**Kick-off: metal gear micro servo**

Our customer, a hobby brand, needs a metal gear micro servo to sell under its own name for model aircraft, small cars and robot joints. Its buyers strip plastic gears in hard landings and want a stronger unit for the same mounts. Plan for 100,000 a year.

**Performance at 4.8 V**
- Stall torque 0.245 N m; 60° in 0.14 s.
- Hold 0.8 kg on a 10 mm horn continuously.
- 40° each way for pulses of 1100 to 1900 µs, and at least 75° each way on wider pulses.
- Free play at the horn no more than 1.5°.

**Supply.** 4.8 to 6 V from the receiver. Five freshly charged cells (7.2 V) must do no harm.

**Fit**
- The body drops through a 23 × 12 mm opening. It may reach 20 mm below the mounting face and 14 mm above it.
- Mounting holes are 4.2 mm, 27.6 mm apart, open outwards by 2.6 mm slots. Length over the ears is 35 mm at most.
- The output takes existing horns: 21-tooth serration, 4.85 mm across, with an M2 screw.
- The lead is at least 190 mm long, with the keyed three-way servo plug for 0.64 mm square pins at 2.54 mm.
- Mass is 14 g at most, lead included.

**Abuse.** Users push horns on with a thumb: allow 45 N straight down the shaft. Linkages jam, so stall is an ordinary event. Expect dust, vibration and knocks, but no immersion.

**Making it.** The factory is a contract servo maker with electronics assembly, die casting, stamping, plastic and metal moulding, turning, grinding and gear cutting, plus the usual suppliers of small motors, bearings and fasteners. Its hobs go no finer than module 0.3.

# The design

**What the horn asks for**

Stall torque on a 10 mm horn is a side pull of 0.245 / 0.010 = 24.5 N. The continuous load is 0.8 × 9.81 × 0.010 = 0.078 N m, about a third of stall. The thumb adds 45 N down the shaft, and that force needs its own path into the case.

The opening leaves room for a body about 11.5 mm wide. With thin walls beside them, no gear can be much over 10 mm across. That limit shapes everything else.

**Motor and ratio**

A 10 mm can is about the widest that fits between the walls. I take a brushed motor of that width with 8 mm over its flats, 11.8 mm long. I specify it at 4.5 V, 27,000 rpm and 1.3 mN m, with 0.96 A at stall. The missing 0.3 V is left for lead and bridge. With 90% efficiency a mesh and four meshes, I need 0.245 / (0.0013 × 0.9⁴) = 287:1.

Three meshes lose less and need 259:1, about 6.4:1 each, or 51 teeth against 8. Inside 9.9 mm that forces the module down to about 0.19, which our hobs cannot cut, and at the same face it raises the stress in the last teeth by more than half. I take four meshes: 9:47, 8:32, 9:31 and 8:32, which make 288:1. The first is module 0.2 and the others 0.3. Using 8:32 at module 0.3 for the first mesh as well would give only 220:1 and 0.19 N m.

At 24,600 rpm under running friction the output turns at 85 rpm, so 60° takes 0.117 s, plus roughly 0.01 s to start.

The gears stand in two stacks 6.0 mm apart. Gears 1 and 3 turn on a fixed 1.2 mm pin, and gear 2 turns freely on the output's own spindle. The motor sits 5.6 mm beyond the pin with its flats facing along the case. Turned the other way, the round of the can would reach the pin. Pinions are shifted outward and wheels inward by half a module, which keeps the small pinions strong and the largest wheel at 9.9 mm.

**Which teeth need steel**

At stall the output mesh carries 0.245 / 0.0048 = 51 N tangentially, 54 N along the line of action. Its face is 2.2 mm wide. I estimate 730 MPa at the root with the load at the tip, so the output gear is 42CrMo4 hardened to 34 HRC. Gear 3 sees 0.068 N m, 15 N on a 1.1 mm face, about 410 MPa. Free-cutting brass would yield there, so gear 3 and pinions 2 and 3 are hobbed from steel bar bought toughened to 30 HRC. No quench then distorts bores or teeth. Gear 2 carries under 5 N, about 205 MPa on its 0.7 mm face, and can be brass, which yields near 310 MPa, as can pinion 1.

Wheel 1 carries 1.3 N at about 5,000 rpm. In acetal it would be the one plastic gear, and the brand's buyers strip those, so it is steel too. Module 0.2 is finer than our hobs, so I have this wheel metal injection moulded like the output gear, teeth and bore in one shot. The motor pinion comes from drawn brass pinion wire, drilled and parted.

Each wheel is pressed onto its pinion's turned-down teeth, which drive it as a spline. The slots are 0.03 mm tight on the flanks and clear at tips and roots, so the press hardly closes the pinion's bore.

**Holding the output shaft**

A cheap layout lets the potentiometer's shaft serve as the lower bearing. Here that would put stall load and thumb load into the sensor. I use an MR85 ball bearing (5 × 8 × 2 mm) under the top of the cover, and a hardened 1.49 mm spindle pressed into the output gear, running in a sintered bronze bush in the gear deck.

The bearings' centres are 9.75 mm apart and the tooth force acts 3.55 mm below the upper one. That puts 54 × 3.55 / 9.75 = 20 N on the bush. With the horn's arm about 4 mm above the ball bearing's centre, its pull adds 10 N at the worst horn angle. So the bush takes about 30 N, or 10 MPa over 1.5 × 2 mm. The spindle bends by 30 × 5.1 = 153 N mm where it leaves the gear, about 470 MPa, hence hardened rod. The ball bearing sees up to 69 N. A bare nylon bore there would wear and let the last mesh open.

The thumb's 45 N goes from output gear to pinion 2, down its foot to the bush, and through a 0.6 mm ledge into the case. The potentiometer's hollow shaft floats in its body and only follows a flat on the spindle, sprung 0.03 mm tight so that it adds no play.

The gear pin carries the last mesh between two blind seats, which grip from 0.3 mm inside their faces: 54 × 5.36 × 1.6 / 6.96 = 67 N mm, 390 MPa, which a hardened pin stands. The third mesh pushes mostly the other way and eases it.

**End of travel**

A round pin as a stop would press on a line and dent plastic lugs. I mould a flat-faced stop with the output gear. It meets two lugs in the top cover at 90° each way, on 0.8 × 1.1 mm: 55 N / 0.88 mm² = 63 MPa. The controller is to halt at 85°.

The gear is metal injection moulded. A hob could not run out under the stop, nor cut the serration. Journal, thread and spindle seat are cut afterwards in one chucking, so they run true to each other.

**A case in three pieces**

A two-piece case would need a loose gear plate, with another joint between shafts that must hold their distances within 0.03 mm. A middle case with the deck moulded in carries the seats of pin, bush and motor in one piece. It is open below for motor and potentiometer, and covers close both ends. All three are PA6-GF30, injection moulded with 0.8 mm general walls and 0.5° draft. The walls thin to about 0.65 mm beside motor and wheels. Crush ribs and flats in the seats take up moulding scatter. Four 1 × 18 mm screws go in from below and form their thread in the top cover.

**Board and lead**

One 19.4 × 9.2 × 0.8 mm board lies under motor and potentiometer. Their tags and legs solder straight into it, so they need no wires. It carries a controller on a 3.3 V regulator that stands 18 V, and a bridge of 20 V MOSFETs. The controller is to hold the motor's mean voltage to 5.2 V and turn it down when it is blocked.

The lead has three 28 AWG cores, 215 mm long. A tongue on the middle case pinches it to 0.95 mm in a notch of the bottom cover, which keeps pulls off the solder.

**Putting it together**

Bush and pin go into the deck from above, then potentiometer and motor from below. The case stands on a nest whose sprung pilot pin holds the potentiometer at neutral. Gears 1, 2 and 3 drop on, greased. The output's spindle pushes the pilot away. Top cover with bearing, board with lead, bottom cover, screws and label follow. For service, the same four screws free the top cover and open the gear room.

**Check against the brief**

- Stall torque: to be tested. 0.245 N m holds only if lead, bridge and fuse together drop no more than 0.3 V, each mesh keeps its 90% and the motor gives its full 1.3 mN m. At 1.15 it would be 0.217 N m, so samples come first.
- Speed: to be tested; about 0.13 s by sum.
- 0.8 kg held: to be tested. A third of stall current, 0.32 A in 4.7 Ω, is 0.48 W of heat in a closed plastic case.
- Travel: met mechanically, with the stops at 90° each way for the 75° asked. The controller's program must set 40° on normal pulses and 85° on wide ones.
- Free play: to be tested; I estimate about 1°.
- Supply: not met yet, and then to be tested. The board's parts stand 7.2 V, and so does the plug, where one rated at 6 V would fall 1.2 V short. But the motor is rated at 4.5 V, and the controller's program, which caps its voltage at 5.2 V, still has to be written. A shorted bridge or lead could burn, so the red core needs a fuse at its plug end. I still have to choose one that bears every stall, with pulses of 1.4 A on 7.2 V, yet blows before the core burns. Its drop costs some torque: 0.3 V at 0.96 A allows 0.31 Ω in all, and the lead's two supply cores take 0.09 Ω of that.
- Opening: met, 22.6 × 11.6 mm at the widest in 23 × 12 mm, with the lead's end tipped in first. Below the mounting face 17.5 mm of 20, above it 11.6 mm of 14, over the ears 31.6 mm of 35: met.
- Mounting holes (4.2 mm, 27.6 mm apart, 2.6 mm slots), serration (21 teeth on 4.85 mm), M2 thread, plug (keyed, three ways at 2.54 mm for 0.64 mm pins) and lead length (215 mm for 190): met.
- Mass: to be weighed; I budget 13 g with the lead, but drawn volumes and bought masses add up to nearly 14 g, the limit, so the steel wheels may need thinner webs. Steel in wheel 1 takes 0.5 g more of it than acetal would.
- 45 N push: to be tested. 31 MPa under pinion 2's foot and 11 MPa on the ledge are harmless, but I have not worked out the bending of the 0.8 mm deck, which the potentiometer's two hook windows weaken beside the bush. That sum is due before release, and a thicker deck if it fails.
- Repeated stall: to be tested, above all the output teeth and the ball bearing's static rating. On 6 V the 5.2 V cap allows 0.245 × 5.2 / 4.5 = 0.28 N m and about 840 MPa at those teeth, too much for endless life at 34 HRC. First I must work out how many stalls they last, and lower the cap or widen the face to suit.
- Dust, vibration and knocks: to be tested. The seams have lips, but the shaft has a 0.1 mm gap and no seal. The board hangs on its solder joints, with corner blocks 0.25 mm below to catch it.
- 100,000 a year: not shown; mould cavities and cycle times are still to be worked out.

Three more weak spots stay open. The stop is not made to be rammed, and a crash can do that. I have to ask the customer how hard a landing counts, then size lugs and teeth for it. The shaft distances need mould correction after the first shots; with all play against them the meshes barely keep a contact ratio over 1, so no mould is released until it holds the 0.03 mm. Trials of wheel 1 must show whether moulding holds module 0.2 teeth, how they wear the brass motor pinion, and whether brass pinion 1 still turns freely on its pin with a steel wheel pressed on.

I have not yet put the fuse into the model below, and that holds up its release.

design.py (build123d, millimetres) builds the pieces and their assembly, and ends with product, the parts list, where each made piece names the folder of its shop programs. Its other words: bodies: what moves as one, the first standing still; joins: how the copies of a body hold; joints: a tree, each at 0 in the pose drawn; stops: copies that meet at the end of a range; couples: gears, screws, belts and cables; cables: drawn only; order: each copy with the way it comes from, and how far; show: about six seconds of the product at work; yearly: how many are made in a year; spec: the ratings, loads, sizes and flows of such a product; drives: what moves each axis; tools: tool points with their payload; tolerances: datums, sizes and fits that matter, by piece. Part 1 of 2:

FILE: design.py
"""Metal gear micro servo, 13 g class: 0.245 N m and 0.14 s/60 deg at 4.8 V."""
import functools
import math

from build123d import *


# Case, outside. Heights count from the underside of the bottom cover.
LENGTH, WIDTH, CORNER = 22.5, 11.5, 1.0
Z_SEAM, Z_COVER, Z_TOP, Z_LOBE, Z_TURRET, Z_RING = 4.6, 15.8, 21.3, 24.4, 24.6, 25.9
DRAFT, STEEP_DRAFT, EDGE, SMALL_EDGE, SEAM_EDGE = 0.5, 6, 0.3, 0.15, 0.1
Z_EAR, EAR_THICK, EAR_SPAN, EAR_CORNER = 17.5, 1.7, 31.6, 0.9
EAR_PITCH, EAR_HOLE, EAR_SLOT = 27.6, 4.2, 2.6
RIB_SPAN, RIB_WIDE, RIB_HIGH, BLEND = 26.8, 1.5, 0.9, 0.25
X_OUT, TURRET_D, RING_D, SHAFT_HOLE = -5.5, 11.4, 9.4, 5.2
X_LOBE, LOBE_D, BOSS_D, WEB_WIDE, Z_WEB = 0.65, 5.8, 2.6, 2.4, 25.4
X_LABEL, LABEL_X, LABEL_Y, LABEL_CORNER = 7.4, 5.0, 9.0, 0.6
LABEL_THICK, LABEL_GAP, LABEL_RECESS = 0.1, 0.1, 0.12
RECESS_X, RECESS_Y, RECESS_DEEP, RECESS_CORNER = 2.6, 2.45, 0.95, 1.0

# Case, inside
WALL, INNER_EDGE, PLAY, Z_DECK = 0.8, 0.25, 0.04, 15.4
LEAD_IN, SMALL_LEAD_IN, BREAK = 0.3, 0.15, 0.08  # the smaller ones where a wall is too thin for more
LIP_HIGH, LIP_WIDE, LIP_BREAK = 0.8, 0.6, 5.5
STEP_WIDE, STEP_HIGH, STEP_FROM, STEP_TO, END_STEP, ROOM_CORNER = 0.4, 0.6, -9.6, 4.2, 5.6, 0.4
WHEEL_ROOM, WELL_D, LOBE_ROOM, PIN_BOSS_D, DECK_RIB = 10.2, 9.9, 4.2, 2.6, 0.8
POCKET_DEEP, POCKET_WALL, POCKET_CHEEK, POCKET_PLAY = 5.0, 1.2, 1.6, 0.08
CRUSH_D, X_SEAT_RIB = 0.8, -2.0
CRUSH, PIN_CRUSH = 0.04, 0.007  # ribs and flats in the moulded seats give way by this and take up their scatter; more would split the pin's bosses
SCREW_D, SCREW_LONG, SCREW_HEAD, SCREW_HEAD_HIGH, SCREW_POINT = 1.0, 18, 1.9, 0.83, 0.8
SCREW_INSET, SCREW_HOLE, SCREW_PILOT, PILOT_DEEP, COLUMN_D = 1.4, 1.1, 0.8, 4.0, 2.2
SCREW_PITCH_X, SCREW_PITCH_Y = LENGTH - 2 * SCREW_INSET, WIDTH - 2 * SCREW_INSET

# Gears as (module, teeth, profile shift, addendum in modules): one fine mesh at the motor, then three coarser ones, 288:1 in all
MOTOR_PINION, WHEEL_1 = (0.2, 9, 0.5, 0.9), (0.2, 47, -0.5, 1)
PINION, WHEEL = (0.3, 8, 0.5, 0.9), (0.3, 32, -0.5, 1)
PINION_2, WHEEL_3 = (0.3, 9, 0.5, 0.9), (0.3, 31, -0.5, 1)  # a tooth more leaves this pinion a rim round the spindle
PRESSURE_ANGLE, BACKLASH, TIP_ROOM = 20, 0.015, 0.25
# The three shafts' holes must hold their distances within 0.03, so the moulds are corrected after their trial shots.
# With that and all bores' play against them, the meshes keep a contact ratio over 1.
X_PIN = X_OUT + PINION[0] * (PINION[1] + WHEEL[1]) / 2
X_MOTOR = X_PIN + WHEEL_1[0] * (MOTOR_PINION[1] + WHEEL_1[1]) / 2

# The two stacks, from the deck up, greased on teeth and bores; each has three times END_PLAY in all
FACE_1, FACE_2, FACE_3, FACE_OUT = 1.2, 0.7, 1.1, 2.2
WHEEL_GAP, CASE_GAP, END_PLAY, RUNNING_PLAY = 0.3, 0.2, 0.06, 0.02
Z_WHEEL_1 = Z_DECK + CASE_GAP
Z_WHEEL_2 = Z_WHEEL_1 + FACE_1 + WHEEL_GAP
Z_WHEEL_3 = Z_WHEEL_2 + FACE_2 + WHEEL_GAP
Z_OUTPUT = Z_WHEEL_3 + FACE_3 + WHEEL_GAP
Z_STOP = Z_OUTPUT + FACE_OUT + CASE_GAP
Z_PINION_2 = Z_DECK + END_PLAY
PINION_1_LONG = Z_WHEEL_3 - Z_WHEEL_1 - END_PLAY
PINION_2_LONG = Z_OUTPUT - Z_PINION_2 - END_PLAY
PINION_3_LONG = Z_STOP - Z_WHEEL_3 - END_PLAY
FOOT_D, FOOT_LONG = 2.15, Z_WHEEL_2 - Z_PINION_2  # pinion 2 stands on the bush with this foot
MOTOR_PINION_LONG, MOTOR_PINION_BORE = 1.7, 0.985
PIN_D, PIN_LONG, PIN_ROOM = 1.2, 12, 0.4
PIN_BORE = PIN_D + RUNNING_PLAY
Z_PIN = Z_RING - WALL - PIN_LONG - PIN_ROOM

# Each wheel is pressed on the turned-down teeth of its pinion, which drive it as a spline
# Its straight slots grip the teeth's flanks and clear their roots and tips, so the pinion's bore keeps its size.
SEAT_HIGH, SEAT_ROOM, SEAT_MOUTH, PRESS = 0.375, 0.1, 0.2, 0.03

# Output face: servo horn serration, 21 teeth on 4.85, with M2 in its centre
Z_SPLINE, SPLINE_D, SPLINE_ROOT, SPLINE_TEETH, SPLINE_CHAMFER = 29.1, 4.85, 4.35, 21, 0.25
SPLINE_CREST, SPLINE_CROWN, SPLINE_VALLEY = 0.32, 0.08, 0.1
THREAD_D, THREAD_PITCH, COUNTERSINK_D = 2.0, 0.4, 2.8
THREAD_DEEP, TAP_DRILL, TAP_DRILL_DEEP = 4.0, 1.6, 5.2

# Upper bearing of the output, MR85, 5 x 8 x 2: fast in the top cover, and a sliding fit on the journal
BEARING_BORE, BEARING_D, BEARING_WIDE, INNER_RING_D, OUTER_RING_BORE = 5, 8, 2, 5.7, 7.3
BEARING_LIP, LIP_RELIEF, BEARING_RIBS = 0.75, 0.05, 6
JOURNAL_D = BEARING_BORE - 0.01  # g6
Z_BEARING = Z_RING - BEARING_LIP - BEARING_WIDE
Z_JOURNAL, Z_SHOULDER = Z_RING - 0.1, Z_BEARING - END_PLAY
HUB_D, Z_HUB = 7.5, Z_BEARING - 0.15
RELIEF_D, RELIEF_WIDE = 4.8, 0.5  # a groove at the journal's foot lets the inner ring reach the shoulder

# Lower bearing of the output: its spindle runs in a sintered bronze bush, ISO 2795 1.5 x 4 x 2, on a ledge of the deck
BUSH_BORE, BUSH_D, BUSH_LONG, BUSH_LEDGE = 1.5, 4, 2, 0.6
SPINDLE_D = BUSH_BORE - 0.01  # f7
SPINDLE_LONG, SPINDLE_FLAT, FLAT_LONG, SPINDLE_PRESS = 13, 1.2, 3.2, 0.025
SPINDLE_SEAT, SPINDLE_BORE = SPINDLE_D - SPINDLE_PRESS, SPINDLE_D + RUNNING_PLAY
Z_BUSH = Z_DECK - BUSH_LONG
Z_SPINDLE = Z_BUSH - CASE_GAP - FLAT_LONG

# The stop on the output's hub, and its two lugs in the turret
# A pressed pin would dent the lugs at stall, so the stop has flat faces and is moulded with the gear
TRAVEL, COMMAND_LIMIT = 90, 85  # the controller halts short of the lugs
STOP_WIDE, STOP_D, STOP_ROOM, LUG_LONG, LUG_BORE = 1.6, 9.7, 9.9, 1.6, BEARING_D + 0.1

# Motor, size M10
MOTOR_D, MOTOR_FLATS, MOTOR_LONG, MOTOR_CAP = 10, 8, 11.8, 0.9
MOTOR_BOSS_D, MOTOR_BOSS, MOTOR_TAIL = 4, 0.6, 1.5
MOTOR_SHAFT_D, MOTOR_SHAFT_OUT, MOTOR_HOLE, MOTOR_HOLE_PITCH = 1.0, 3.3, 1.4, 7.2
ARMATURE_D, ARMATURE_LONG, COMMUTATOR_D, COMMUTATOR_LONG = 6, 7.5, 2, 2.2
TAG_PITCH, TAG_WIDE, TAG_THICK, TAG_LONG = 6.6, 1.1, 0.2, 1.5
Z_MOTOR = Z_DECK - WALL

# Potentiometer, 5 kilohm, hooked into the deck under the bush. Its hollow shaft floats on the spindle, so it bears none of the output's load
POT_WIDE, POT_HIGH, POT_COLLAR_D, POT_COLLAR, WIPER_D, WIPER_THICK = 9, 3.2, 2.8, 0.5, 6.0, 1.2
POT_SHAFT_D, POT_FLOAT, POT_END_FLOAT, KEY_LONG = 2.3, 0.1, 0.15, 1.5
HOOK_WIDE, HOOK_THICK, HOOK_FREE, HOOK_SLIT, HOOK_BARB, HOOK_LAND, HOOK_HEAD = 2.4, 0.6, 1.0, 0.2, 0.35, 0.2, 0.9
HOOK_PLAY = 0.15  # the barbs pass the deck by this before the body seats
Y_HOOK = POT_WIDE / 2 - HOOK_THICK
Z_POT = Z_BUSH - BUSH_LEDGE
X_LEGS, LEG_PITCH, LEG_WIDE, LEG_TIP, LEG_THICK, LEG_OUT = X_OUT + 3.5, 2.0, 1.1, 0.5, 0.25, 0.6

# Control board
BOARD_X, BOARD_Y, BOARD_THICK, BOARD_CHAMFER, X_BOARD = 19.4, 9.2, 0.8, 1.8, 0.5
BOARD_BOSS_HOLE, LEG_HOLE, TAG_SLOT = 4.2, 0.9, (1.5, 0.7)
X_LEAD_PADS, LEAD_PAD_PITCH = -7.9, 1.3
Z_BOARD = Z_MOTOR - MOTOR_LONG - BOARD_THICK
Z_LEDGE = Z_BOARD - 0.25

# Lead
CORE_D, Z_LEAD, LEAD_LONG = 1.15, 3.1, 215
NOTCH_WIDE, NOTCH_HIGH = 3 * CORE_D + 0.15, CORE_D - 0.2  # the notch pinches the lead
# JR servo plug, three sockets for 0.64 square pins at 2.54
PLUG_LONG, PLUG_WIDE, PLUG_HIGH, PLUG_KEY, PLUG_PITCH = 14.2, 7.9, 2.6, 0.6, 2.54
SOCKET_LONG, SOCKET_SIDE, SOCKET_WALL, PLUG_NOSE, PLUG_MOUTH = 11, 1.7, 0.2, 0.8, 0.9

UP = (Align.CENTER, Align.CENTER, Align.MIN)
DOWN = (Align.CENTER, Align.CENTER, Align.MAX)


def level(z):
    return Plane.XY.offset(z)


def drafted(height):
    """What a width gains over that height by the draft of both its walls."""
    return 2 * height * math.tan(math.radians(DRAFT))


def polar(radius, degrees):
    return radius * math.cos(math.radians(degrees)), radius * math.sin(math.radians(degrees))


def screw_places():
    return GridLocations(SCREW_PITCH_X, SCREW_PITCH_Y, 2, 2)


# ---------------------------------------------------------------- tooth forms

def tip_d(gear):
    module, teeth, shift, addendum = gear
    return module * (teeth + 2 * shift + 2 * addendum)


def root_d(gear):
    module, teeth, shift, _ = gear
    return module * (teeth + 2 * shift - 2 * (1 + TIP_ROOM))


def half_tooth(gear, radius):
    """Half the angle that an involute tooth covers at that radius."""
    module, teeth, shift, _ = gear
    pressure, pitch = math.radians(PRESSURE_ANGLE), module * teeth / 2
    thick = module * (math.pi / 2 + 2 * shift * math.tan(pressure)) - BACKLASH
    here = math.acos(min(pitch * math.cos(pressure) / radius, 1))
    return math.degrees(thick / (2 * pitch) + math.tan(pressure) - pressure - math.tan(here) + here)


def flank_radii(gear):
    """Steps along a flank, from the rounded root to the tip."""
    foot, tip = root_d(gear) / 2 + TIP_ROOM * gear[0], tip_d(gear) / 2
    return [foot + (tip - foot) * k / 5 for k in range(6)]


@functools.cache
def gear_outline(gear):
    """A spur gear's section, with a tooth on +x."""
    radii, pitch = flank_radii(gear), 360 / gear[1]
    with BuildSketch(mode=Mode.PRIVATE) as outline:
        with BuildLine():
            for k in range(gear[1]):
                rising, falling, following = ([polar(r, n * pitch + side * half_tooth(gear, r)) for r in radii] for n, side in ((k, -1), (k, 1), (k + 1, -1)))
                Spline(rising)
                ThreePointArc(rising[-1], polar(radii[-1], k * pitch), falling[-1])
                Spline(falling)
                ThreePointArc(falling[0], polar(root_d(gear) / 2, (k + 0.5) * pitch), following[0])
        make_face()
    return outline.sketch


def seat_d(gear):
    """What a pinion's teeth are turned down to."""
    return root_d(gear) + 2 * SEAT_HIGH


def seat_bore(gear):
    """The least diameter in the wheel that sits on that pinion."""
    return root_d(gear) + 2 * SEAT_ROOM


def seat_corners(gear):
    """The splined bore of the wheel that sits on that pinion: a straight slot for each tooth, narrower than it by PRESS."""
    module, teeth = gear[:2]
    pitch, inner, outer = module * teeth / 2, seat_bore(gear) / 2, seat_d(gear) / 2 + SEAT_ROOM
    half_slot = polar(pitch, half_tooth(gear, pitch))[1] - PRESS / 2
    slot = ((inner, -1), (outer, -1), (outer, 1), (inner, 1))
    return [polar(r, 360 * k / teeth + side * math.degrees(math.asin(half_slot / r))) for k in range(teeth) for r, side in slot]


def spline_outline():
    """The output serration: straight flanks and rounded crests."""
    pitch, root, neck = 360 / SPLINE_TEETH, SPLINE_ROOT / 2, SPLINE_D / 2 - SPLINE_CROWN
    crest, valley = math.degrees(SPLINE_CREST / SPLINE_D), math.degrees(SPLINE_VALLEY / SPLINE_ROOT)
    with BuildSketch(mode=Mode.PRIVATE) as outline:
        with BuildLine():
            for turn in (k * pitch for k in range(SPLINE_TEETH)):
                ThreePointArc(polar(neck, turn - crest), polar(SPLINE_D / 2, turn), polar(neck, turn + crest))
                Polyline(polar(neck, turn + crest), polar(root, turn + pitch / 2 - valley), polar(root, turn + pitch / 2 + valley), polar(neck, turn + pitch - crest))
        make_face()
    return outline.sketch


def meshed(gear, turn, mate, toward):
    """The angle at which mate, lying in the direction toward, meshes with a gear that stands at turn."""
    return (toward + 180 + 180 / mate[1] - (turn - toward) * gear[1] / mate[1]) % (360 / mate[1])


TURN_3 = meshed(WHEEL, 0, PINION, 0)
TURN_2 = meshed(WHEEL_3, TURN_3, PINION_2, 180)
TURN_1 = meshed(WHEEL, TURN_2, PINION, 0)
TURN_MOTOR = meshed(WHEEL_1, TURN_1, MOTOR_PINION, 0)


# ---------------------------------------------------------------- case

def room_outline(grow=0.0):
    """The inside of the case walls."""
    with BuildSketch(mode=Mode.PRIVATE) as outline:
        RectangleRounded(LENGTH - 2 * WALL + 2 * grow, WIDTH - 2 * WALL + 2 * grow, ROOM_CORNER)
    return outline.sketch


def column_outline(grow=0.0):
    """The top cover's four screw columns, which run out into its corners."""
    with BuildSketch(mode=Mode.PRIVATE) as outline:
        with GridLocations(SCREW_PITCH_X + COLUMN_D, SCREW_PITCH_Y + COLUMN_D, 2, 2):
            RectangleRounded(2 * (COLUMN_D + grow), 2 * (COLUMN_D + grow), COLUMN_D / 2 + grow)
    return outline.sketch


def motor_outline(grow=0.0):
    with BuildSketch(mode=Mode.PRIVATE) as outline:
        Circle(MOTOR_D / 2 + grow)
        Rectangle(MOTOR_FLATS + 2 * grow, 2 * MOTOR_D, mode=Mode.INTERSECT)
    return outline.sketch


def step_outline(grow=0.0):
    """The three lips of the lower seam, along both sides and the motor end."""
    with BuildSketch(mode=Mode.PRIVATE) as outline:
        with Locations(((STEP_FROM + STEP_TO) / 2, 0)):
            with GridLocations(0, WIDTH - 2 * WALL + STEP_WIDE, 1, 2):
                Rectangle(STEP_TO - STEP_FROM + 2 * grow, STEP_WIDE + 2 * grow)
        with Locations((LENGTH / 2 - WALL + STEP_WIDE / 2, 0)):
            Rectangle(STEP_WIDE + 2 * grow, END_STEP + 2 * grow)
    return outline.sketch


def window_outline():
    """The deck's windows for the potentiometer's hooks."""
    inner, outer = Y_HOOK - PLAY / 2, WIDTH / 2 - WALL
    with BuildSketch(mode=Mode.PRIVATE) as outline:
        with Locations((X_OUT + HOOK_WIDE / 2, 0)):
            with GridLocations(0, inner + outer, 1, 2):
                Rectangle(HOOK_WIDE + 2 * HOOK_SLIT, outer - inner)
    return outline.sketch


def crush_rib(long, draft=0.0):
    """A round rib that hangs from z = 0, with a lead-in at its lower end."""
    with BuildPart(mode=Mode.PRIVATE) as rib:
        with BuildSketch():
            Circle(CRUSH_D / 2)
        extrude(amount=-long, taper=draft)
        chamfer(rib.edges().group_by(Axis.Z)[0], SMALL_LEAD_IN)
    return rib.part


def crush_hole(d, deep, flats, crush=CRUSH):
    """A seat for a round part of diameter d, rising from z = 0: a clear bore with flats that grip, and a lead-in at its mouth."""
    with BuildPart(mode=Mode.PRIVATE) as hole:
        with BuildSketch():
            Circle(d / 2 + PLAY)
            RegularPolygon(d / 2 - crush, flats, major_radius=False, rotation=180 / flats, mode=Mode.INTERSECT)
        extrude(amount=deep)
        Cone(d / 2 - crush + LEAD_IN, d / 2 - crush - BREAK, LEAD_IN + BREAK, align=UP)
    return hole.part


@functools.cache
def top_cover_room():
    """The hollow of the top cover, up to the lip over the bearing"""
    with BuildPart(mode=Mode.PRIVATE) as room:
        with BuildSketch(level(Z_COVER)):
            add(room_outline())
        extrude(amount=Z_TOP - WALL - Z_COVER, taper=DRAFT)
        fillet(room.edges().group_by(Axis.Z)[-1], INNER_EDGE)
        with BuildSketch(level(Z_TOP - WALL)):
            add(column_outline(drafted(Z_TOP - WALL - Z_COVER) / 2))
        extrude(amount=Z_COVER - Z_TOP + WALL, taper=DRAFT, mode=Mode.SUBTRACT)
        # Round recesses for the wheels on the gear pin and under the turret, and a narrower one for the stop
        with BuildSketch(level(Z_COVER)):
            with Locations((X_PIN, 0)):
                Circle(WHEEL_ROOM / 2)
        extrude(amount=Z_TOP - WALL - Z_COVER, taper=DRAFT)
        with BuildSketch(level(Z_COVER)):
            with Locations((X_OUT, 0)):
                Circle(WHEEL_ROOM / 2)
        extrude(amount=Z_STOP - Z_COVER, taper=DRAFT)
        with Locations((X_OUT, 0, Z_STOP)):
            Cylinder(STOP_ROOM / 2, Z_BEARING - Z_STOP, align=UP)
        with BuildSketch(level(Z_TOP - WALL)):
            SlotCenterPoint((X_LOBE - LOBE_ROOM / 4, 0), (X_LOBE, 0), LOBE_ROOM)
        extrude(amount=Z_BEARING - Z_TOP + WALL, taper=DRAFT)
        # The pin's boss, which also keeps gear 3 down
        with Locations((X_PIN, 0, Z_STOP)):
            Cylinder(PIN_BOSS_D / 2, Z_BEARING - Z_STOP, align=UP, mode=Mode.SUBTRACT)
        # Bearing seat; its lip touches the outer ring only, and crush ribs take up the moulding's tolerance
        seat, z_lip = (BEARING_D + PLAY) / 2, Z_BEARING + BEARING_WIDE
        with BuildSketch(Plane.XZ.shift_origin((X_OUT, 0, 0))):
            Polygon((0, Z_BEARING), (seat + LEAD_IN, Z_BEARING), (seat, Z_BEARING + LEAD_IN), (seat, z_lip), (OUTER_RING_BORE / 2, z_lip),
                    (OUTER_RING_BORE / 2, z_lip + LIP_RELIEF), (0, z_lip + LIP_RELIEF), align=None)
        revolve(axis=Axis((X_OUT, 0, 0), (0, 0, 1)))
        with Locations((X_OUT, 0, z_lip)):
            with PolarLocations((BEARING_D + CRUSH_D) / 2 - CRUSH, BEARING_RIBS):
                add(crush_rib(BEARING_WIDE - LEAD_IN), mode=Mode.SUBTRACT)
        # The two stop lugs
        with BuildSketch(level(Z_STOP)):
            with Locations((X_OUT + STOP_WIDE / 2 + LUG_LONG / 2, 0)):
                Rectangle(LUG_LONG, WIDTH)
            with Locations((X_OUT, 0)):
                Circle(LUG_BORE / 2, mode=Mode.SUBTRACT)
        extrude(amount=Z_BEARING + LEAD_IN - Z_STOP, mode=Mode.SUBTRACT)
        # Blind holes for the gear pin and the screws
        with Locations((X_PIN, 0, Z_STOP)):
            add(crush_hole(PIN_D, Z_RING - WALL - Z_STOP, 3, PIN_CRUSH))
        with Locations((0, 0, Z_COVER)):
            with screw_places():
                Cylinder(SCREW_PILOT / 2, PILOT_DEEP, align=UP)
                Cone(SCREW_HOLE / 2, SCREW_PILOT / 2, LEAD_IN, align=UP)
    return room.part


def ear_ribs():
    """The round-ended ribs along the ears' edges, blended into the ears."""
    z_face, wide = Z_EAR + EAR_THICK, RIB_WIDE + SMALL_EDGE
    places = GridLocations(0, WIDTH - RIB_WIDE + SMALL_EDGE, 1, 2).local_locations
    with BuildPart(mode=Mode.PRIVATE) as ribs:
        with BuildSketch(level(z_face)):
            with Locations(places):
                SlotOverall(RIB_SPAN + 2 * BLEND, wide + 2 * BLEND)
        extrude(amount=-EAR_THICK / 2)
        with BuildSketch(level(z_face)):
            with Locations(places):
                SlotOverall(RIB_SPAN, wide)
        extrude(amount=RIB_HIGH, taper=STEEP_DRAFT)
        fillet(ribs.edges().group_by(Axis.Z)[-1], SMALL_EDGE)
        fillet([edge for face in ribs.faces().filter_by(Plane.XY).group_by(Axis.Z)[1] for edge in face.inner_wires()[0].edges()], BLEND)
        # They end flush with the case's sides
        with BuildSketch(level(Z_EAR)):
            Rectangle(EAR_SPAN, WIDTH)
        extrude(amount=Z_TOP - Z_EAR, taper=DRAFT, mode=Mode.INTERSECT)
    return ribs.part


def make_top_cover():
    with BuildPart() as cover:
        with BuildSketch(level(Z_COVER)):
            RectangleRounded(LENGTH, WIDTH, CORNER)
        extrude(amount=Z_EAR - Z_COVER)
        fillet(cover.edges().group_by(Axis.Z)[0], SEAM_EDGE)
        with BuildSketch(level(Z_EAR)):
            RectangleRounded(LENGTH, WIDTH, CORNER)
        extrude(amount=Z_TOP - Z_EAR, taper=DRAFT)
        fillet(cover.edges().group_by(Axis.Z)[-1], EDGE)
        # Slotted ears, with a rib along each edge and a blend to the end wall
        with BuildPart() as ears:
            with BuildSketch(level(Z_EAR)):
                RectangleRounded(EAR_SPAN, WIDTH, EAR_CORNER)
            extrude(amount=EAR_THICK, taper=DRAFT)
            fillet(ears.edges().group_by(Axis.Z)[-1], SMALL_EDGE)
        add(ear_ribs())
        root = (LENGTH - drafted(EAR_THICK)) / 2
        with BuildSketch(Plane.XZ.shift_origin((0, 0, Z_EAR + EAR_THICK))):
            Rectangle(2 * (root + BLEND), BLEND, align=(Align.CENTER, Align.MIN))
            with Locations((-root - BLEND, BLEND), (root + BLEND, BLEND)):
                Circle(BLEND, mode=Mode.SUBTRACT)
        extrude(amount=WIDTH / 2 - CORNER, both=True)
        with BuildSketch(Plane.XZ.shift_origin((EAR_PITCH / 2, 0, Z_EAR)), mode=Mode.PRIVATE) as eye:
            Rectangle(EAR_HOLE / 2 + SEAM_EDGE, EAR_THICK, align=(Align.MIN, Align.MIN))
            with Locations((EAR_HOLE / 2 + SEAM_EDGE, EAR_THICK - SEAM_EDGE)):
                Circle(SEAM_EDGE, mode=Mode.SUBTRACT)
                Rectangle(2 * SEAM_EDGE, EAR_THICK, align=(Align.CENTER, Align.MAX), mode=Mode.SUBTRACT)
        with BuildPart(mode=Mode.SUBTRACT):
            revolve(eye.sketch, Axis((EAR_PITCH / 2, 0, 0), (0, 0, 1)))
            with Locations((EAR_SPAN / 2, 0, Z_EAR)):
                Box(EAR_SPAN - EAR_PITCH, EAR_SLOT, EAR_THICK, align=UP)
            mirror(about=Plane.YZ)
        # Turret over the output gear, and the slightly lower lobe over the last pinion
        z_foot = Z_TOP - 2 * EDGE
        with BuildPart() as turret:
            with BuildSketch(level(z_foot)):
                with Locations((X_OUT, 0)):
                    Circle(TURRET_D / 2)
            extrude(amount=Z_TURRET - z_foot, taper=DRAFT)
            fillet(turret.edges().group_by(Axis.Z)[-1], SMALL_EDGE)
        with BuildPart() as lobe:
            with BuildSketch(level(z_foot)):
                SlotCenterPoint((X_LOBE - LOBE_D / 4, 0), (X_LOBE, 0), LOBE_D)
            extrude(amount=Z_LOBE - z_foot, taper=DRAFT)
            fillet(lobe.edges().group_by(Axis.Z)[-1], SMALL_EDGE)
        # Bearing ring and pin boss, tied by a web
        with BuildPart() as ring:
            with BuildSketch(level(Z_TURRET)):
                with Locations((X_OUT, 0)):
                    Circle(RING_D / 2)
            extrude(amount=Z_RING - Z_TURRET, taper=DRAFT)
            fillet(ring.edges().group_by(Axis.Z)[-1], SMALL_EDGE)
        with BuildPart() as boss:
            with BuildSketch(level(Z_LOBE)):
                with Locations((X_LOBE, 0)):
                    Circle(BOSS_D / 2)
            extrude(amount=Z_RING - Z_LOBE, taper=STEEP_DRAFT)
            fillet(boss.edges().group_by(Axis.Z)[-1], SMALL_EDGE)
        with BuildPart() as web:
            with BuildSketch(level(Z_LOBE)):
                with Locations((X_LOBE, 0)):
                    Rectangle(BOSS_D, WEB_WIDE, align=(Align.MAX, Align.CENTER))
            extrude(amount=Z_WEB - Z_LOBE, taper=STEEP_DRAFT)
            fillet(web.edges().group_by(Axis.Z)[-1].filter_by(Axis.X), SMALL_EDGE)
        with BuildSketch(level(Z_TOP)):
            with Locations((X_LABEL, 0)):
                RectangleRounded(LABEL_X + 2 * LABEL_GAP, LABEL_Y + 2 * LABEL_GAP, LABEL_CORNER + LABEL_GAP)
        extrude(amount=-LABEL_RECESS, mode=Mode.SUBTRACT)
        add(top_cover_room(), mode=Mode.SUBTRACT)
        with Locations((X_OUT, 0, Z_RING)):
            Cylinder(SHAFT_HOLE / 2, BEARING_LIP, align=DOWN, mode=Mode.SUBTRACT)
    return cover.part


@functools.cache
def middle_case_room():
    """The hollow of the middle case and the holes through it"""
    deep, z_mouth = Z_MOTOR - Z_SEAM, Z_MOTOR - POCKET_DEEP
    with BuildPart(mode=Mode.PRIVATE) as room:
        with BuildSketch(level(Z_SEAM)):
            add(room_outline(drafted(deep) / 2))
        extrude(amount=deep, taper=DRAFT)
        fillet(room.edges().group_by(Axis.Z)[-1], INNER_EDGE)
        with BuildSketch(level(Z_SEAM)):
            add(step_outline(PLAY))
        extrude(amount=STEP_HIGH + 2 * PLAY)
        # The motor's pocket: a partition with two cheeks and a lead-in, and shallow recesses in the side walls
        with BuildPart(mode=Mode.SUBTRACT):
            with BuildSketch(level(Z_MOTOR)):
                with Locations((X_MOTOR, 0)):
                    add(motor_outline(POCKET_WALL))
                with Locations((X_MOTOR - MOTOR_FLATS / 2 + POCKET_CHEEK, 0)):
                    Rectangle(MOTOR_FLATS, WIDTH, align=(Align.MAX, Align.CENTER), mode=Mode.INTERSECT)
            extrude(amount=-POCKET_DEEP, taper=DRAFT)
            for z, grow in ((z_mouth, POCKET_PLAY + LEAD_IN), (z_mouth + 2 * LEAD_IN, POCKET_PLAY)):
                with BuildSketch(level(z)):
                    with Locations((X_MOTOR, 0)):
                        add(motor_outline(grow))
            loft(mode=Mode.SUBTRACT)
        with BuildSketch(level(Z_SEAM)):
            with Locations((X_MOTOR, 0)):
                add(motor_outline(POCKET_PLAY + drafted(deep) / 2))
        extrude(amount=deep, taper=DRAFT)
        # Bosses for the gear pin and the bush, tied to each other and to the end wall by a rib; the potentiometer bears on both boss and rib
        with Locations((X_PIN, 0, Z_MOTOR)):
            Cylinder(PIN_BOSS_D / 2, Z_MOTOR - Z_PIN + WALL, align=DOWN, mode=Mode.SUBTRACT)
            Box(X_PIN + LENGTH / 2, DECK_RIB, Z_MOTOR - Z_POT, align=(Align.MAX, Align.CENTER, Align.MAX), mode=Mode.SUBTRACT)
        with Locations((X_OUT, 0, Z_POT)):
            Cylinder(BUSH_D / 2 + WALL, Z_MOTOR - Z_POT, align=UP, mode=Mode.SUBTRACT)
            collar = (POT_COLLAR_D + POT_FLOAT) / 2
            Cylinder(collar, BUSH_LEDGE, align=UP)
            Cone(collar + LEAD_IN, collar, LEAD_IN, align=UP)
        # Two windows take the potentiometer's hooks, and two crush ribs on its flat sides keep it from turning
        with BuildSketch(level(Z_MOTOR - INNER_EDGE)):
            add(window_outline())
        extrude(amount=INNER_EDGE + WALL)
        with Locations((X_SEAT_RIB, 0, Z_MOTOR)):
            with GridLocations(0, POT_WIDE + CRUSH_D - 2 * CRUSH - drafted(Z_MOTOR - Z_POT), 1, 2):
                add(crush_rib(Z_MOTOR - Z_POT + POT_HIGH / 2, DRAFT), mode=Mode.SUBTRACT)
        # The motor's boss is centred between three flats
        with Locations((X_MOTOR, 0, Z_MOTOR)):
            add(crush_hole(MOTOR_BOSS_D, WALL, 3))
        # Screw holes, with funnels in the room's corners
        with BuildPart():
            with Locations((0, 0, Z_MOTOR)):
                with screw_places():
                    Cylinder(SCREW_HOLE / 2, Z_COVER - Z_MOTOR, align=UP)
                    Cone(SCREW_HOLE / 2 + LEAD_IN, SCREW_HOLE / 2, LEAD_IN, align=UP)
                    Cylinder(SCREW_HOLE / 2 + LEAD_IN, INNER_EDGE, align=DOWN)
            with BuildSketch(level(Z_SEAM)):
                add(room_outline(-PLAY / 2))
            extrude(amount=Z_COVER - Z_SEAM, mode=Mode.INTERSECT)
    return room.part


def make_middle_case():
    spread = drafted(Z_COVER - Z_SEAM) / 2
    with BuildPart() as case:
        with BuildSketch(level(Z_SEAM)):
            RectangleRounded(LENGTH + spread, WIDTH + spread, CORNER + spread / 2)
        extrude(amount=Z_COVER - Z_SEAM, taper=DRAFT)
        fillet(case.edges().group_by(Axis.Z)[-1], SEAM_EDGE)
        # Lip that locates the top cover, with a lead-in, broken at wheel 1
        with BuildPart() as lip:
            with BuildSketch(level(Z_COVER)):
                add(room_outline(-PLAY))
                add(column_outline(PLAY), mode=Mode.SUBTRACT)
            extrude(amount=LIP_HIGH)
            chamfer(lip.edges().group_by(Axis.Z)[-1], LEAD_IN)
            with Locations((X_PIN, 0, Z_COVER)):
                Box(LIP_BREAK, WIDTH, LIP_HIGH, align=UP, mode=Mode.SUBTRACT)
        # The gear deck is sunk inside the lip, with room for wheel 1 and the hooks
        with BuildSketch(level(Z_DECK)):
            add(room_outline(-PLAY - LIP_WIDE))
            add(column_outline(PLAY + LIP_WIDE), mode=Mode.SUBTRACT)
            with Locations((X_PIN, 0)):
                Circle(WELL_D / 2)
            add(window_outline())
        extrude(amount=Z_COVER + LIP_HIGH - Z_DECK, mode=Mode.SUBTRACT)
        # Thrust pad under gear 1, and the seats of pin and bush
        z_pad = Z_WHEEL_1 - END_PLAY
        with Locations((X_PIN, 0, Z_DECK)):
            Cylinder(PIN_BOSS_D / 2, z_pad - Z_DECK, align=UP)
        add(middle_case_room(), mode=Mode.SUBTRACT)
        with Locations(Location((X_PIN, 0, z_pad), (180, 0, 0))):
            add(crush_hole(PIN_D, z_pad - Z_PIN, 3, PIN_CRUSH), mode=Mode.SUBTRACT)
        with Locations(Location((X_OUT, 0, Z_DECK), (180, 0, 0))):
            add(crush_hole(BUSH_D, BUSH_LONG, 6), mode=Mode.SUBTRACT)
        # Tongue that pinches the lead in the bottom cover's notch
        with Locations(((WALL - LENGTH - spread) / 2, 0, Z_SEAM)):
            Box(WALL, NOTCH_WIDE - 2 * PLAY, Z_SEAM - Z_LEAD - NOTCH_HIGH / 2, align=DOWN)
        chamfer(case.edges().group_by(Axis.Z)[0].filter_by(Axis.X), SMALL_LEAD_IN)
    return case.part


@functools.cache
def bottom_cover_room():
    """The hollow of the bottom cover and the ways into it"""
    with BuildPart(mode=Mode.PRIVATE) as room:
        with BuildSketch(level(Z_SEAM)):
            add(room_outline())
        extrude(amount=WALL - Z_SEAM, taper=DRAFT)
        fillet(room.edges().group_by(Axis.Z)[0], INNER_EDGE)
        with BuildSketch(level(Z_SEAM)):
            with Locations((X_MOTOR, 0)):
                add(motor_outline(POCKET_PLAY + PLAY))
        extrude(amount=Z_LEDGE - Z_SEAM, taper=DRAFT)
        # The board hangs on its solder joints; the four blocks over the screw heads catch it in a knock
        with BuildSketch(level(WALL)):
            with GridLocations(LENGTH, WIDTH, 2, 2):
                RectangleRounded(2 * (RECESS_X + WALL), 2 * (RECESS_Y + WALL), RECESS_CORNER + WALL / 2)
        extrude(amount=Z_LEDGE - WALL, mode=Mode.SUBTRACT)
        with Locations((0, 0, RECESS_DEEP)):
            with screw_places():
                Cylinder(SCREW_HOLE / 2, Z_LEDGE - RECESS_DEEP, align=UP)
        # Notch for the lead
        with Locations((-LENGTH / 2, 0, Z_SEAM)):
            Box(4 * WALL, NOTCH_WIDE, Z_SEAM - Z_LEAD + NOTCH_HIGH / 2, align=DOWN)
    return room.part


def make_bottom_cover():
    with BuildPart() as cover:
        with BuildSketch(level(Z_SEAM)):
            RectangleRounded(LENGTH, WIDTH, CORNER)
        extrude(amount=-Z_SEAM, taper=DRAFT)
        fillet(cover.edges().group_by(Axis.Z)[0], SMALL_EDGE)
        # Corner recesses for the screw heads
        with BuildSketch():
            with GridLocations(LENGTH, WIDTH, 2, 2):
                RectangleRounded(2 * RECESS_X, 2 * RECESS_Y, RECESS_CORNER)
        extrude(amount=RECESS_DEEP, mode=Mode.SUBTRACT)
        add(bottom_cover_room(), mode=Mode.SUBTRACT)
        with Locations((0, 0, RECESS_DEEP)):
            with screw_places():
                Cone(SCREW_HOLE / 2 + BREAK, SCREW_HOLE / 2, BREAK, align=UP, mode=Mode.SUBTRACT)
        # Three lips, led in on their outer sides and their ends
        for outline in step_outline().faces():
            with BuildPart() as lip:
                extrude(outline.moved(Location((0, 0, Z_SEAM))), STEP_HIGH, dir=(0, 0, 1))
                top = lip.faces().sort_by(Axis.Z)[-1]
                inner = top.edges().sort_by(SortBy.LENGTH)[2:].sort_by_distance((0, 0, Z_SEAM))[0]
                chamfer([edge for edge in top.edges() if edge != inner], STEP_WIDE / 2, LEAD_IN, reference=top)
    return cover.part


def make_label():
    with BuildPart() as label:
        with BuildSketch():
            RectangleRounded(LABEL_X, LABEL_Y, LABEL_CORNER)
        extrude(amount=LABEL_THICK)
    return label.part


# ---------------------------------------------------------------- gears

def wheel(gear, face, seat):
    """A wheel with its splined bore for the pinion seat, which is led in from above."""
    mouth = seat_bore(seat) / 2 + SEAT_MOUTH
    with BuildPart() as part:
        with BuildSketch():
            add(gear_outline(gear))
            Polygon(*seat_corners(seat), align=None, mode=Mode.SUBTRACT)
        extrude(amount=face)
        with Locations((0, 0, face)):
            Cone(mouth - LEAD_IN, mouth, LEAD_IN, align=DOWN, mode=Mode.SUBTRACT)
    return part.part


def pinion(gear, long, bore, mouth, face, foot=0.0):
    """A pinion, turned down for a wheel of that face, over a plain foot if it has one; mouth is its bore's lead-in."""
    seat = seat_d(gear)
    with BuildPart() as part:
        with BuildSketch(level(foot)):
            add(gear_outline(gear))
        extrude(amount=long - foot)
        with BuildSketch(Plane.XZ.shift_origin((0, 0, foot))):
            Polygon((seat / 2 - SMALL_LEAD_IN, 0), (seat, 0), (seat, face), (seat / 2, face), (seat / 2, SMALL_LEAD_IN), align=None)
        revolve(axis=Axis.Z, mode=Mode.SUBTRACT)
        if foot:
            Cylinder(FOOT_D / 2, foot, align=UP)
        Hole(bore / 2)
        Cone(bore / 2 + mouth, bore / 2, mouth, align=UP, mode=Mode.SUBTRACT)
    return part.part


def make_wheel_1():
    return wheel(WHEEL_1, FACE_1, PINION)


def make_gear_2():
    return wheel(WHEEL, FACE_2, PINION_2)


def make_gear_3():
    return wheel(WHEEL_3, FACE_3, PINION)


def make_pinion_1():
    return pinion(PINION, PINION_1_LONG, PIN_BORE, SMALL_LEAD_IN, FACE_1)


def make_pinion_2():
    return pinion(PINION_2, PINION_2_LONG, SPINDLE_BORE, BREAK, FACE_2, FOOT_LONG)


def make_pinion_3():
    return pinion(PINION, PINION_3_LONG, PIN_BORE, SMALL_LEAD_IN, FACE_3)


# No hob is finer than module 0.3, so this pinion is cut from drawn pinion wire
def make_motor_pinion():
    with BuildPart() as part:
        with BuildSketch():
            add(gear_outline(MOTOR_PINION))
            Circle(MOTOR_PINION_BORE / 2, mode=Mode.SUBTRACT)
        extrude(amount=MOTOR_PINION_LONG)
        Cone(MOTOR_PINION_BORE / 2 + SMALL_LEAD_IN, MOTOR_PINION_BORE / 2, SMALL_LEAD_IN, align=UP, mode=Mode.SUBTRACT)
    return part.part


def make_output_spindle():
    """Its upper end is pressed into the output gear; the flat at its lower end turns the potentiometer."""
    with BuildPart() as spindle:
        Cylinder(SPINDLE_D / 2, SPINDLE_LONG, align=UP)
        chamfer(spindle.edges().filter_by(GeomType.CIRCLE), LEAD_IN)
        with Locations((SPINDLE_FLAT - SPINDLE_D / 2, 0, 0)):
            Box(SPINDLE_D, SPINDLE_D, FLAT_LONG, align=(Align.MIN, Align.CENTER, Align.MIN), mode=Mode.SUBTRACT)
    return spindle.part


# No hob can cut the serration or run out under the stop, so the output gear is moulded in metal
def output_blank(face_stock=0.0, journal_stock=0.0):
    """Wheel, hub, stop, journal and serration in one."""
    hub, shoulder, journal, top = (z - Z_OUTPUT for z in (Z_HUB, Z_SHOULDER, Z_JOURNAL, Z_SPLINE + face_stock))
    seat, tip = JOURNAL_D / 2 + journal_stock, tip_d(WHEEL) / 2
    with BuildPart(mode=Mode.PRIVATE) as blank:
        with BuildSketch():
            add(gear_outline(WHEEL))
        extrude(amount=FACE_OUT)
        with BuildSketch(Plane.XZ):
            Polygon((0, FACE_OUT), (HUB_D / 2, FACE_OUT), (HUB_D / 2, hub), (INNER_RING_D / 2, hub), (INNER_RING_D / 2, shoulder),
                    (seat, shoulder), (seat, journal - BREAK), (seat - BREAK, journal), (0, journal), align=None)
        revolve(axis=Axis.Z)
        with BuildSketch(level(FACE_OUT)):
            Circle(STOP_D / 2)
            Rectangle(STOP_D, STOP_WIDE, align=(Align.MAX, Align.CENTER), mode=Mode.INTERSECT)
        extrude(amount=hub - FACE_OUT)
        with BuildSketch(level(journal)):
            add(spline_outline())
        extrude(amount=top - journal)
        # Lead-ins on the underside, for the teeth and for the spindle
        with BuildSketch(Plane.XZ):
            Polygon((tip - LEAD_IN, 0), (tip + LEAD_IN, 0), (tip + LEAD_IN, LEAD_IN), align=None)
        revolve(axis=Axis.Z, mode=Mode.SUBTRACT)
        Cone(SPINDLE_SEAT / 2 + SMALL_LEAD_IN, SPINDLE_SEAT / 2 - SMALL_LEAD_IN, 2 * SMALL_LEAD_IN, align=UP, mode=Mode.SUBTRACT)
    return blank.part


def make_output_gear():
    top, point = Z_SPLINE - Z_OUTPUT, TAP_DRILL / 2 / math.tan(math.radians(59))
    with BuildPart() as gear:
        add(output_blank())
        # Lead-in for the horn, and the countersunk thread for its screw
        with BuildSketch(Plane.XZ):
            Polygon((SPLINE_D / 2 - SPLINE_CHAMFER, top), (SPLINE_D / 2 + SPLINE_CHAMFER, top - 2 * SPLINE_CHAMFER), (SPLINE_D / 2 + SPLINE_CHAMFER, top), align=None)
            Polygon((0, top), (0, top - TAP_DRILL_DEEP - point), (TAP_DRILL / 2, top - TAP_DRILL_DEEP), (TAP_DRILL / 2, top - THREAD_DEEP), (THREAD_D / 2, top - THREAD_DEEP),
                    (THREAD_D / 2, top - (COUNTERSINK_D - THREAD_D) / 2), (COUNTERSINK_D / 2, top), align=None)
        revolve(axis=Axis.Z, mode=Mode.SUBTRACT)
        # Relief for the bearing's corner
        with BuildSketch(Plane.XZ.shift_origin((RELIEF_D / 2, 0, Z_SHOULDER - Z_OUTPUT))):
            Rectangle((INNER_RING_D - RELIEF_D) / 2, RELIEF_WIDE, align=(Align.MIN, Align.MIN))
        revolve(axis=Axis.Z, mode=Mode.SUBTRACT)
        # The spindle's seat runs through into the thread's hole
        Hole(SPINDLE_SEAT / 2)
    return gear.part


# ---------------------------------------------------------------- bought parts

def dowel(d, long):
    with BuildPart() as pin:
        Cylinder(d / 2, long, align=UP)
        chamfer(pin.edges().filter_by(GeomType.CIRCLE), d / 10)
    return pin.part


def make_gear_pin():
    return dowel(PIN_D, PIN_LONG)


def make_spindle_bush():
    with BuildPart() as bush:
        Cylinder(BUSH_D / 2, BUSH_LONG, align=UP)
        chamfer(bush.edges().filter_by(GeomType.CIRCLE), SMALL_LEAD_IN)
        Hole(BUSH_BORE / 2)
        chamfer(bush.edges().filter_by(GeomType.CIRCLE).sort_by(SortBy.RADIUS)[:2], BREAK)
    return bush.part


def make_case_screw():
    with BuildPart() as screw:
        Cylinder(SCREW_HEAD / 2, SCREW_HEAD_HIGH, align=UP)
        fillet(screw.edges().group_by(Axis.Z)[-1], 0.35)
        Cylinder(SCREW_D / 2, SCREW_LONG - SCREW_POINT, align=DOWN)
        with Locations((0, 0, -SCREW_LONG)):
            Cone(SCREW_D / 10, SCREW_D / 2, SCREW_POINT, align=UP)
        with Locations((0, 0, SCREW_HEAD_HIGH)):
            with PolarLocations(0, 2, angular_range=180):
                Box(1.1, 0.25, 0.5, align=DOWN, mode=Mode.SUBTRACT)
    return screw.part


def make_bearing_outer_ring():
    with BuildPart() as ring:
        Cylinder(BEARING_D / 2, BEARING_WIDE, align=UP)
        chamfer(ring.edges().filter_by(GeomType.CIRCLE), BREAK)
        Hole(OUTER_RING_BORE / 2)
        with Locations((0, 0, BEARING_WIDE / 2)):
            Cylinder(OUTER_RING_BORE / 2, 0.7 * BEARING_WIDE)
        Hole(INNER_RING_D / 2 + PLAY / 2)
    return ring.part


def make_bearing_inner_ring():
    with BuildPart() as ring:
        Cylinder(INNER_RING_D / 2, BEARING_WIDE, align=UP)
        Hole(BEARING_BORE / 2)
        chamfer(ring.edges().filter_by(GeomType.CIRCLE).sort_by(SortBy.RADIUS)[:2], BREAK)
    return ring.part


def make_motor_can():
    with BuildPart() as can:
        with BuildSketch():
            add(motor_outline())
        extrude(amount=MOTOR_CAP - MOTOR_LONG)
        fillet(can.edges().group_by(Axis.Z)[-1], EDGE)
        Cylinder(MOTOR_BOSS_D / 2, MOTOR_BOSS, align=UP)
        Hole((MOTOR_SHAFT_D + RUNNING_PLAY) / 2)
        with Locations((0, 0, MOTOR_CAP - MOTOR_LONG)):
            Cylinder(ARMATURE_D / 2 + EDGE, COMMUTATOR_LONG + ARMATURE_LONG + PLAY, align=UP, mode=Mode.SUBTRACT)
        with GridLocations(0, MOTOR_HOLE_PITCH, 1, 2):
            Cylinder(MOTOR_HOLE / 2, MOTOR_BOSS, align=DOWN, mode=Mode.SUBTRACT)
    return can.part


def make_motor_end_cap():
    with BuildPart() as cap:
        with BuildSketch():
            add(motor_outline())
        extrude(amount=MOTOR_CAP)
        Cylinder(MOTOR_BOSS_D / 2, MOTOR_TAIL, align=DOWN)
        Cylinder((MOTOR_SHAFT_D + RUNNING_PLAY) / 2, MOTOR_CAP, align=UP, mode=Mode.SUBTRACT)
    return cap.part


def make_motor_tag():
    with BuildPart() as tag:
        Box(TAG_WIDE, TAG_THICK, TAG_LONG, align=DOWN)
        chamfer(tag.edges().group_by(Axis.Z)[0].filter_by(Axis.Y), EDGE)
    return tag.part


def make_motor_rotor():
    with BuildPart() as rotor:
        add(dowel(MOTOR_SHAFT_D, MOTOR_LONG + MOTOR_SHAFT_OUT))
        with Locations((0, 0, MOTOR_CAP + COMMUTATOR_LONG)):
            Cylinder(COMMUTATOR_D / 2, COMMUTATOR_LONG - PLAY, align=DOWN)
            Cylinder(ARMATURE_D / 2, ARMATURE_LONG, align=UP)
    return rotor.part


def make_potentiometer():
    reach = Z_DECK - Z_POT + HOOK_PLAY
    with BuildPart() as pot:
        with BuildSketch():
            Circle(POT_WIDE / 2)
            Rectangle(POT_WIDE / 2, POT_WIDE, align=(Align.MIN, Align.CENTER))
        extrude(amount=-POT_HIGH)
        # Its collar centres it under the bush
        Cylinder(POT_COLLAR_D / 2, POT_COLLAR, align=UP)
        Hole(SPINDLE_D / 2 + LEAD_IN)
        Cylinder((POT_SHAFT_D + POT_FLOAT) / 2, POT_HIGH, align=DOWN, mode=Mode.SUBTRACT)
        with Locations((0, 0, -POT_HIGH / 2)):
            Cylinder(WIPER_D / 2 + EDGE, WIPER_THICK + 2 * POT_END_FLOAT, mode=Mode.SUBTRACT)
        # Two hooks snap over the deck with square barbs
        with Locations((HOOK_WIDE / 2, 0, 0)):
            with GridLocations(0, POT_WIDE, 1, 2):
                Box(HOOK_WIDE + 2 * HOOK_SLIT, 2 * (HOOK_THICK + HOOK_SLIT), HOOK_FREE, align=DOWN, mode=Mode.SUBTRACT)
        with BuildSketch(Plane.YZ):
            Polygon((Y_HOOK, -HOOK_FREE), (POT_WIDE / 2, -HOOK_FREE), (POT_WIDE / 2, reach + HOOK_HEAD), (Y_HOOK + SMALL_LEAD_IN, reach + HOOK_HEAD),
                    (Y_HOOK - HOOK_BARB, reach + HOOK_LAND), (Y_HOOK - HOOK_BARB, reach), (Y_HOOK, reach), align=None)
            mirror(about=Plane.YZ)
        extrude(amount=HOOK_WIDE)
    return pot.part


def make_potentiometer_shaft():
    """The hollow acetal shaft with its wiper disc. The flat in its bore is tight by PRESS and springs on the spindle's flat, so it follows without play."""
    top, bore, flat = -POT_END_FLOAT, SPINDLE_BORE / 2, SPINDLE_FLAT - SPINDLE_D / 2 - PRESS
    with BuildPart() as shaft:
        with Locations((0, 0, -POT_HIGH / 2)):
            Cylinder(WIPER_D / 2, WIPER_THICK)
            Cylinder(POT_SHAFT_D / 2, POT_HIGH - 2 * POT_END_FLOAT)
        Hole(bore)
        with BuildSketch(Plane.XZ.shift_origin((0, 0, top - LEAD_IN))):
            Polygon((bore, 0), (flat, -LEAD_IN), (flat, -LEAD_IN - KEY_LONG), (bore, -LEAD_IN - KEY_LONG), align=None)
        extrude(amount=bore, both=True)
        with Locations((0, 0, top)):
            Cone(bore, bore + LEAD_IN, LEAD_IN, align=DOWN, mode=Mode.SUBTRACT)
    return shaft.part


def make_potentiometer_leg():
    """Stands with its shoulder on the board."""
    with BuildPart() as leg:
        Box(LEG_THICK, LEG_WIDE, Z_POT - POT_HIGH - Z_BOARD - BOARD_THICK, align=UP)
        Box(LEG_THICK, LEG_TIP, BOARD_THICK + LEG_OUT, align=DOWN)
        chamfer(leg.edges().group_by(Axis.Z)[0].filter_by(Axis.X), 0.4 * LEG_TIP)
    return leg.part


def make_plug_housing():
    """The wires enter at x = 0; two bevelled edges key it."""
    with BuildPart() as plug:
        Box(PLUG_LONG, PLUG_WIDE, PLUG_HIGH, align=(Align.MIN, Align.CENTER, Align.CENTER))
        chamfer(plug.edges().filter_by(Axis.X).group_by(Axis.Z)[0], PLUG_KEY)
        with GridLocations(0, PLUG_PITCH, 1, 3):
            Box(PLUG_LONG - PLUG_NOSE, SOCKET_SIDE, SOCKET_SIDE, align=(Align.MIN, Align.CENTER, Align.CENTER), mode=Mode.SUBTRACT)
            Box(PLUG_LONG, PLUG_MOUTH, PLUG_MOUTH, align=(Align.MIN, Align.CENTER, Align.CENTER), mode=Mode.SUBTRACT)
            with Locations((PLUG_LONG * 0.6, 0, 0)):
                Box(PLUG_PITCH, SOCKET_SIDE - 2 * SOCKET_WALL, PLUG_HIGH, align=UP, mode=Mode.SUBTRACT)
    return plug.part


def make_plug_contact():
    with BuildPart() as contact:
        with BuildSketch(Plane.YZ):
            Rectangle(SOCKET_SIDE, SOCKET_SIDE)
            Rectangle(SOCKET_SIDE - 2 * SOCKET_WALL, SOCKET_SIDE - 2 * SOCKET_WALL, mode=Mode.SUBTRACT)
        extrude(amount=SOCKET_LONG)
    return contact.part

# ---------------------------------------------------------------- board

def board_corners():
    """Outline about the board's centre; the corners at the motor end clear the screw columns."""
    x, y = BOARD_X / 2, BOARD_Y / 2
    return [(-x, -y), (x - BOARD_CHAMFER, -y), (x, BOARD_CHAMFER - y), (x, y - BOARD_CHAMFER), (x - BOARD_CHAMFER, y), (-x, y)]


def make_control_board():
    with BuildPart() as board:
        with BuildSketch():
            Polygon(*board_corners(), align=None)
            with Locations((X_MOTOR - X_BOARD, 0)):
                Circle(BOARD_BOSS_HOLE / 2, mode=Mode.SUBTRACT)
                with GridLocations(0, TAG_PITCH, 1, 2):
                    SlotOverall(*TAG_SLOT, mode=Mode.SUBTRACT)
            with Locations((X_LEGS - X_BOARD, 0)):
                with GridLocations(0, LEG_PITCH, 1, 3):
                    Circle(LEG_HOLE / 2, mode=Mode.SUBTRACT)
        extrude(amount=BOARD_THICK)
    return board.part


# ---------------------------------------------------------------- lead

DROOP_LONG, RUN_LONG, FAN_LONG, LAST_LEG, COIL_STEP = 11, 8, 8, 14, 2
COIL_BENDS = [(6, 90), (13, -90), (17, -180), (12.5, -180), (5, -180)]  # radius, degrees to the left
COIL_LEG = (LEAD_LONG - DROOP_LONG - RUN_LONG - FAN_LONG - LAST_LEG - sum(r * math.radians(abs(a)) for r, a in COIL_BENDS)) / 2
COIL_LEGS = [RUN_LONG, 0, COIL_LEG + COIL_STEP, COIL_LEG - COIL_STEP, LAST_LEG]  # straight length before each bend


def lead_on_floor():
    """Places (x, y, heading) along the middle of the lead, from where it lands to where its cores fan out."""
    x, y, heading = -LENGTH / 2 - DROOP_LONG, 0, 180
    places = [(x, y, heading)]
    for leg, (radius, angle) in zip(COIL_LEGS, COIL_BENDS):
        turn = math.copysign(45, angle)
        moves = [(leg, 0)] * bool(leg) + [(2 * radius * math.sin(math.radians(abs(turn) / 2)), turn)] * round(angle / turn)
        for chord, bend in moves:
            dx, dy = polar(chord, heading + bend / 2)
            x, y, heading = x + dx, y + dy, heading + bend
            places.append((x, y, heading))
    return places


X_PLUG = lead_on_floor()[-1][0] + FAN_LONG
X_SOCKET = X_PLUG + PLUG_LONG - PLUG_NOSE - SOCKET_LONG


def core_way(side):
    """Points and directions of one core from its pad to its contact; side is -1, 0 or 1 across the lead."""
    on_board, out = Z_BOARD + BOARD_THICK + CORE_D / 2, [-1, 0, 0]
    way = [([x, side * LEAD_PAD_PITCH, on_board], out) for x in (X_LEAD_PADS, X_BOARD - BOARD_X / 2 + EDGE)]
    way += [([x, side * CORE_D, Z_LEAD], out) for x in (WALL - LENGTH / 2, -LENGTH / 2)]
    for x, y, heading in lead_on_floor():
        dx, dy = polar(side * CORE_D, heading - 90)
        way.append(([x + dx, y + dy, CORE_D / 2], [*polar(1, heading), 0]))
    way += [([x, -side * PLUG_PITCH, PLUG_HIGH / 2], [1, 0, 0]) for x in (X_PLUG, X_SOCKET + SOCKET_SIDE)]
    return [["frame", point, direction] for point, direction in way]


if __name__ == "__main__":
    screw, tag, leg, contact = make_case_screw(), make_motor_tag(), make_potentiometer_leg(), make_plug_contact()
    z_board_top = Z_BOARD + BOARD_THICK
    assembly = Compound(children=[
        Location((0, 0, 0)) * make_middle_case(),  # Middle case-1
        Location((0, 0, 0)) * make_top_cover(),  # Top cover-1
        Location((0, 0, 0)) * make_bottom_cover(),  # Bottom cover-1
        Location((X_LABEL, 0, Z_TOP - LABEL_RECESS)) * make_label(),  # Label-1
        *[place * Location((0, 0, RECESS_DEEP), (180, 0, 0)) * screw for place in screw_places()],  # Case screw
        Location((X_MOTOR, 0, Z_MOTOR)) * make_motor_can(),  # Motor can-1
        Location((X_MOTOR, 0, z_board_top)) * make_motor_end_cap(),  # Motor end cap-1
        *[Location((X_MOTOR, side * TAG_PITCH / 2, z_board_top)) * tag for side in (-1, 1)],  # Motor tag
        Location((X_MOTOR, 0, z_board_top)) * make_motor_rotor(),  # Motor rotor-1
        Location((X_MOTOR, 0, Z_DECK), (0, 0, TURN_MOTOR)) * make_motor_pinion(),  # Motor pinion-1
        Location((X_PIN, 0, Z_PIN)) * make_gear_pin(),  # Gear pin-1
        Location((X_PIN, 0, Z_WHEEL_1), (0, 0, TURN_1)) * make_wheel_1(),  # Wheel 1-1
        Location((X_PIN, 0, Z_WHEEL_1), (0, 0, TURN_1)) * make_pinion_1(),  # Pinion 1-1
        Location((X_OUT, 0, Z_BUSH)) * make_spindle_bush(),  # Spindle bush-1
        Location((X_OUT, 0, Z_WHEEL_2), (0, 0, TURN_2)) * make_gear_2(),  # Gear 2-1
        Location((X_OUT, 0, Z_PINION_2), (0, 0, TURN_2)) * make_pinion_2(),  # Pinion 2-1
        Location((X_PIN, 0, Z_WHEEL_3), (0, 0, TURN_3)) * make_gear_3(),  # Gear 3-1
        Location((X_PIN, 0, Z_WHEEL_3), (0, 0, TURN_3)) * make_pinion_3(),  # Pinion 3-1
        Location((X_OUT, 0, Z_OUTPUT)) * make_output_gear(),  # Output gear-1
        Location((X_OUT, 0, Z_SPINDLE)) * make_output_spindle(),  # Output spindle-1
        Location((X_OUT, 0, Z_BEARING)) * make_bearing_outer_ring(),  # Bearing outer ring-1
        Location((X_OUT, 0, Z_BEARING)) * make_bearing_inner_ring(),  # Bearing inner ring-1
        Location((X_OUT, 0, Z_POT)) * make_potentiometer(),  # Potentiometer-1
        Location((X_OUT, 0, Z_POT)) * make_potentiometer_shaft(),  # Potentiometer shaft-1
        *[Location((X_LEGS, side * LEG_PITCH, z_board_top)) * leg for side in (-1, 0, 1)],  # Potentiometer leg
        Location((X_BOARD, 0, Z_BOARD)) * make_control_board(),  # Control board-1
        Location((X_PLUG, 0, PLUG_HIGH / 2)) * make_plug_housing(),  # Plug housing-1
        *[Location((X_SOCKET, side * PLUG_PITCH, PLUG_HIGH / 2)) * contact for side in (-1, 0, 1)],  # Plug contact
    ])

MOTOR = "brushed DC motor M10, 10 x 8 x 11.8, 4.5 V, 27000 rpm, 1.3 mN m and 0.96 A at stall"
POT = "servo potentiometer 5k linear, 210 deg, 9 mm, snap-in, hollow shaft for a 1.5 D spindle"
BEARING = "ball bearing MR85, 5 x 8 x 2"
PLUG = "servo plug JR, 3 ways at 2.54, 7.2 V 3 A, crimped on its lead"
STALL, SPEED = 0.245, 60 / 0.14
ABOVE, BELOW = [0, 0, 1], [0, 0, -1]
MOTOR_PARTS = ["Motor can-1", "Motor end cap-1", "Motor tag-1", "Motor tag-2", "Motor rotor-1"]
POT_LEGS = [f"Potentiometer leg-{k}" for k in (1, 2, 3)]
SCREWS = [f"Case screw-{k}" for k in (1, 2, 3, 4)]


def spindle(name, x, z):
    return {"name": name, "type": "hinge", "on": "frame", "moves": name, "at": [x, 0, z], "axis": ABOVE}


product = {
    "name": "Metal gear micro servo",
    "yearly": 100000,
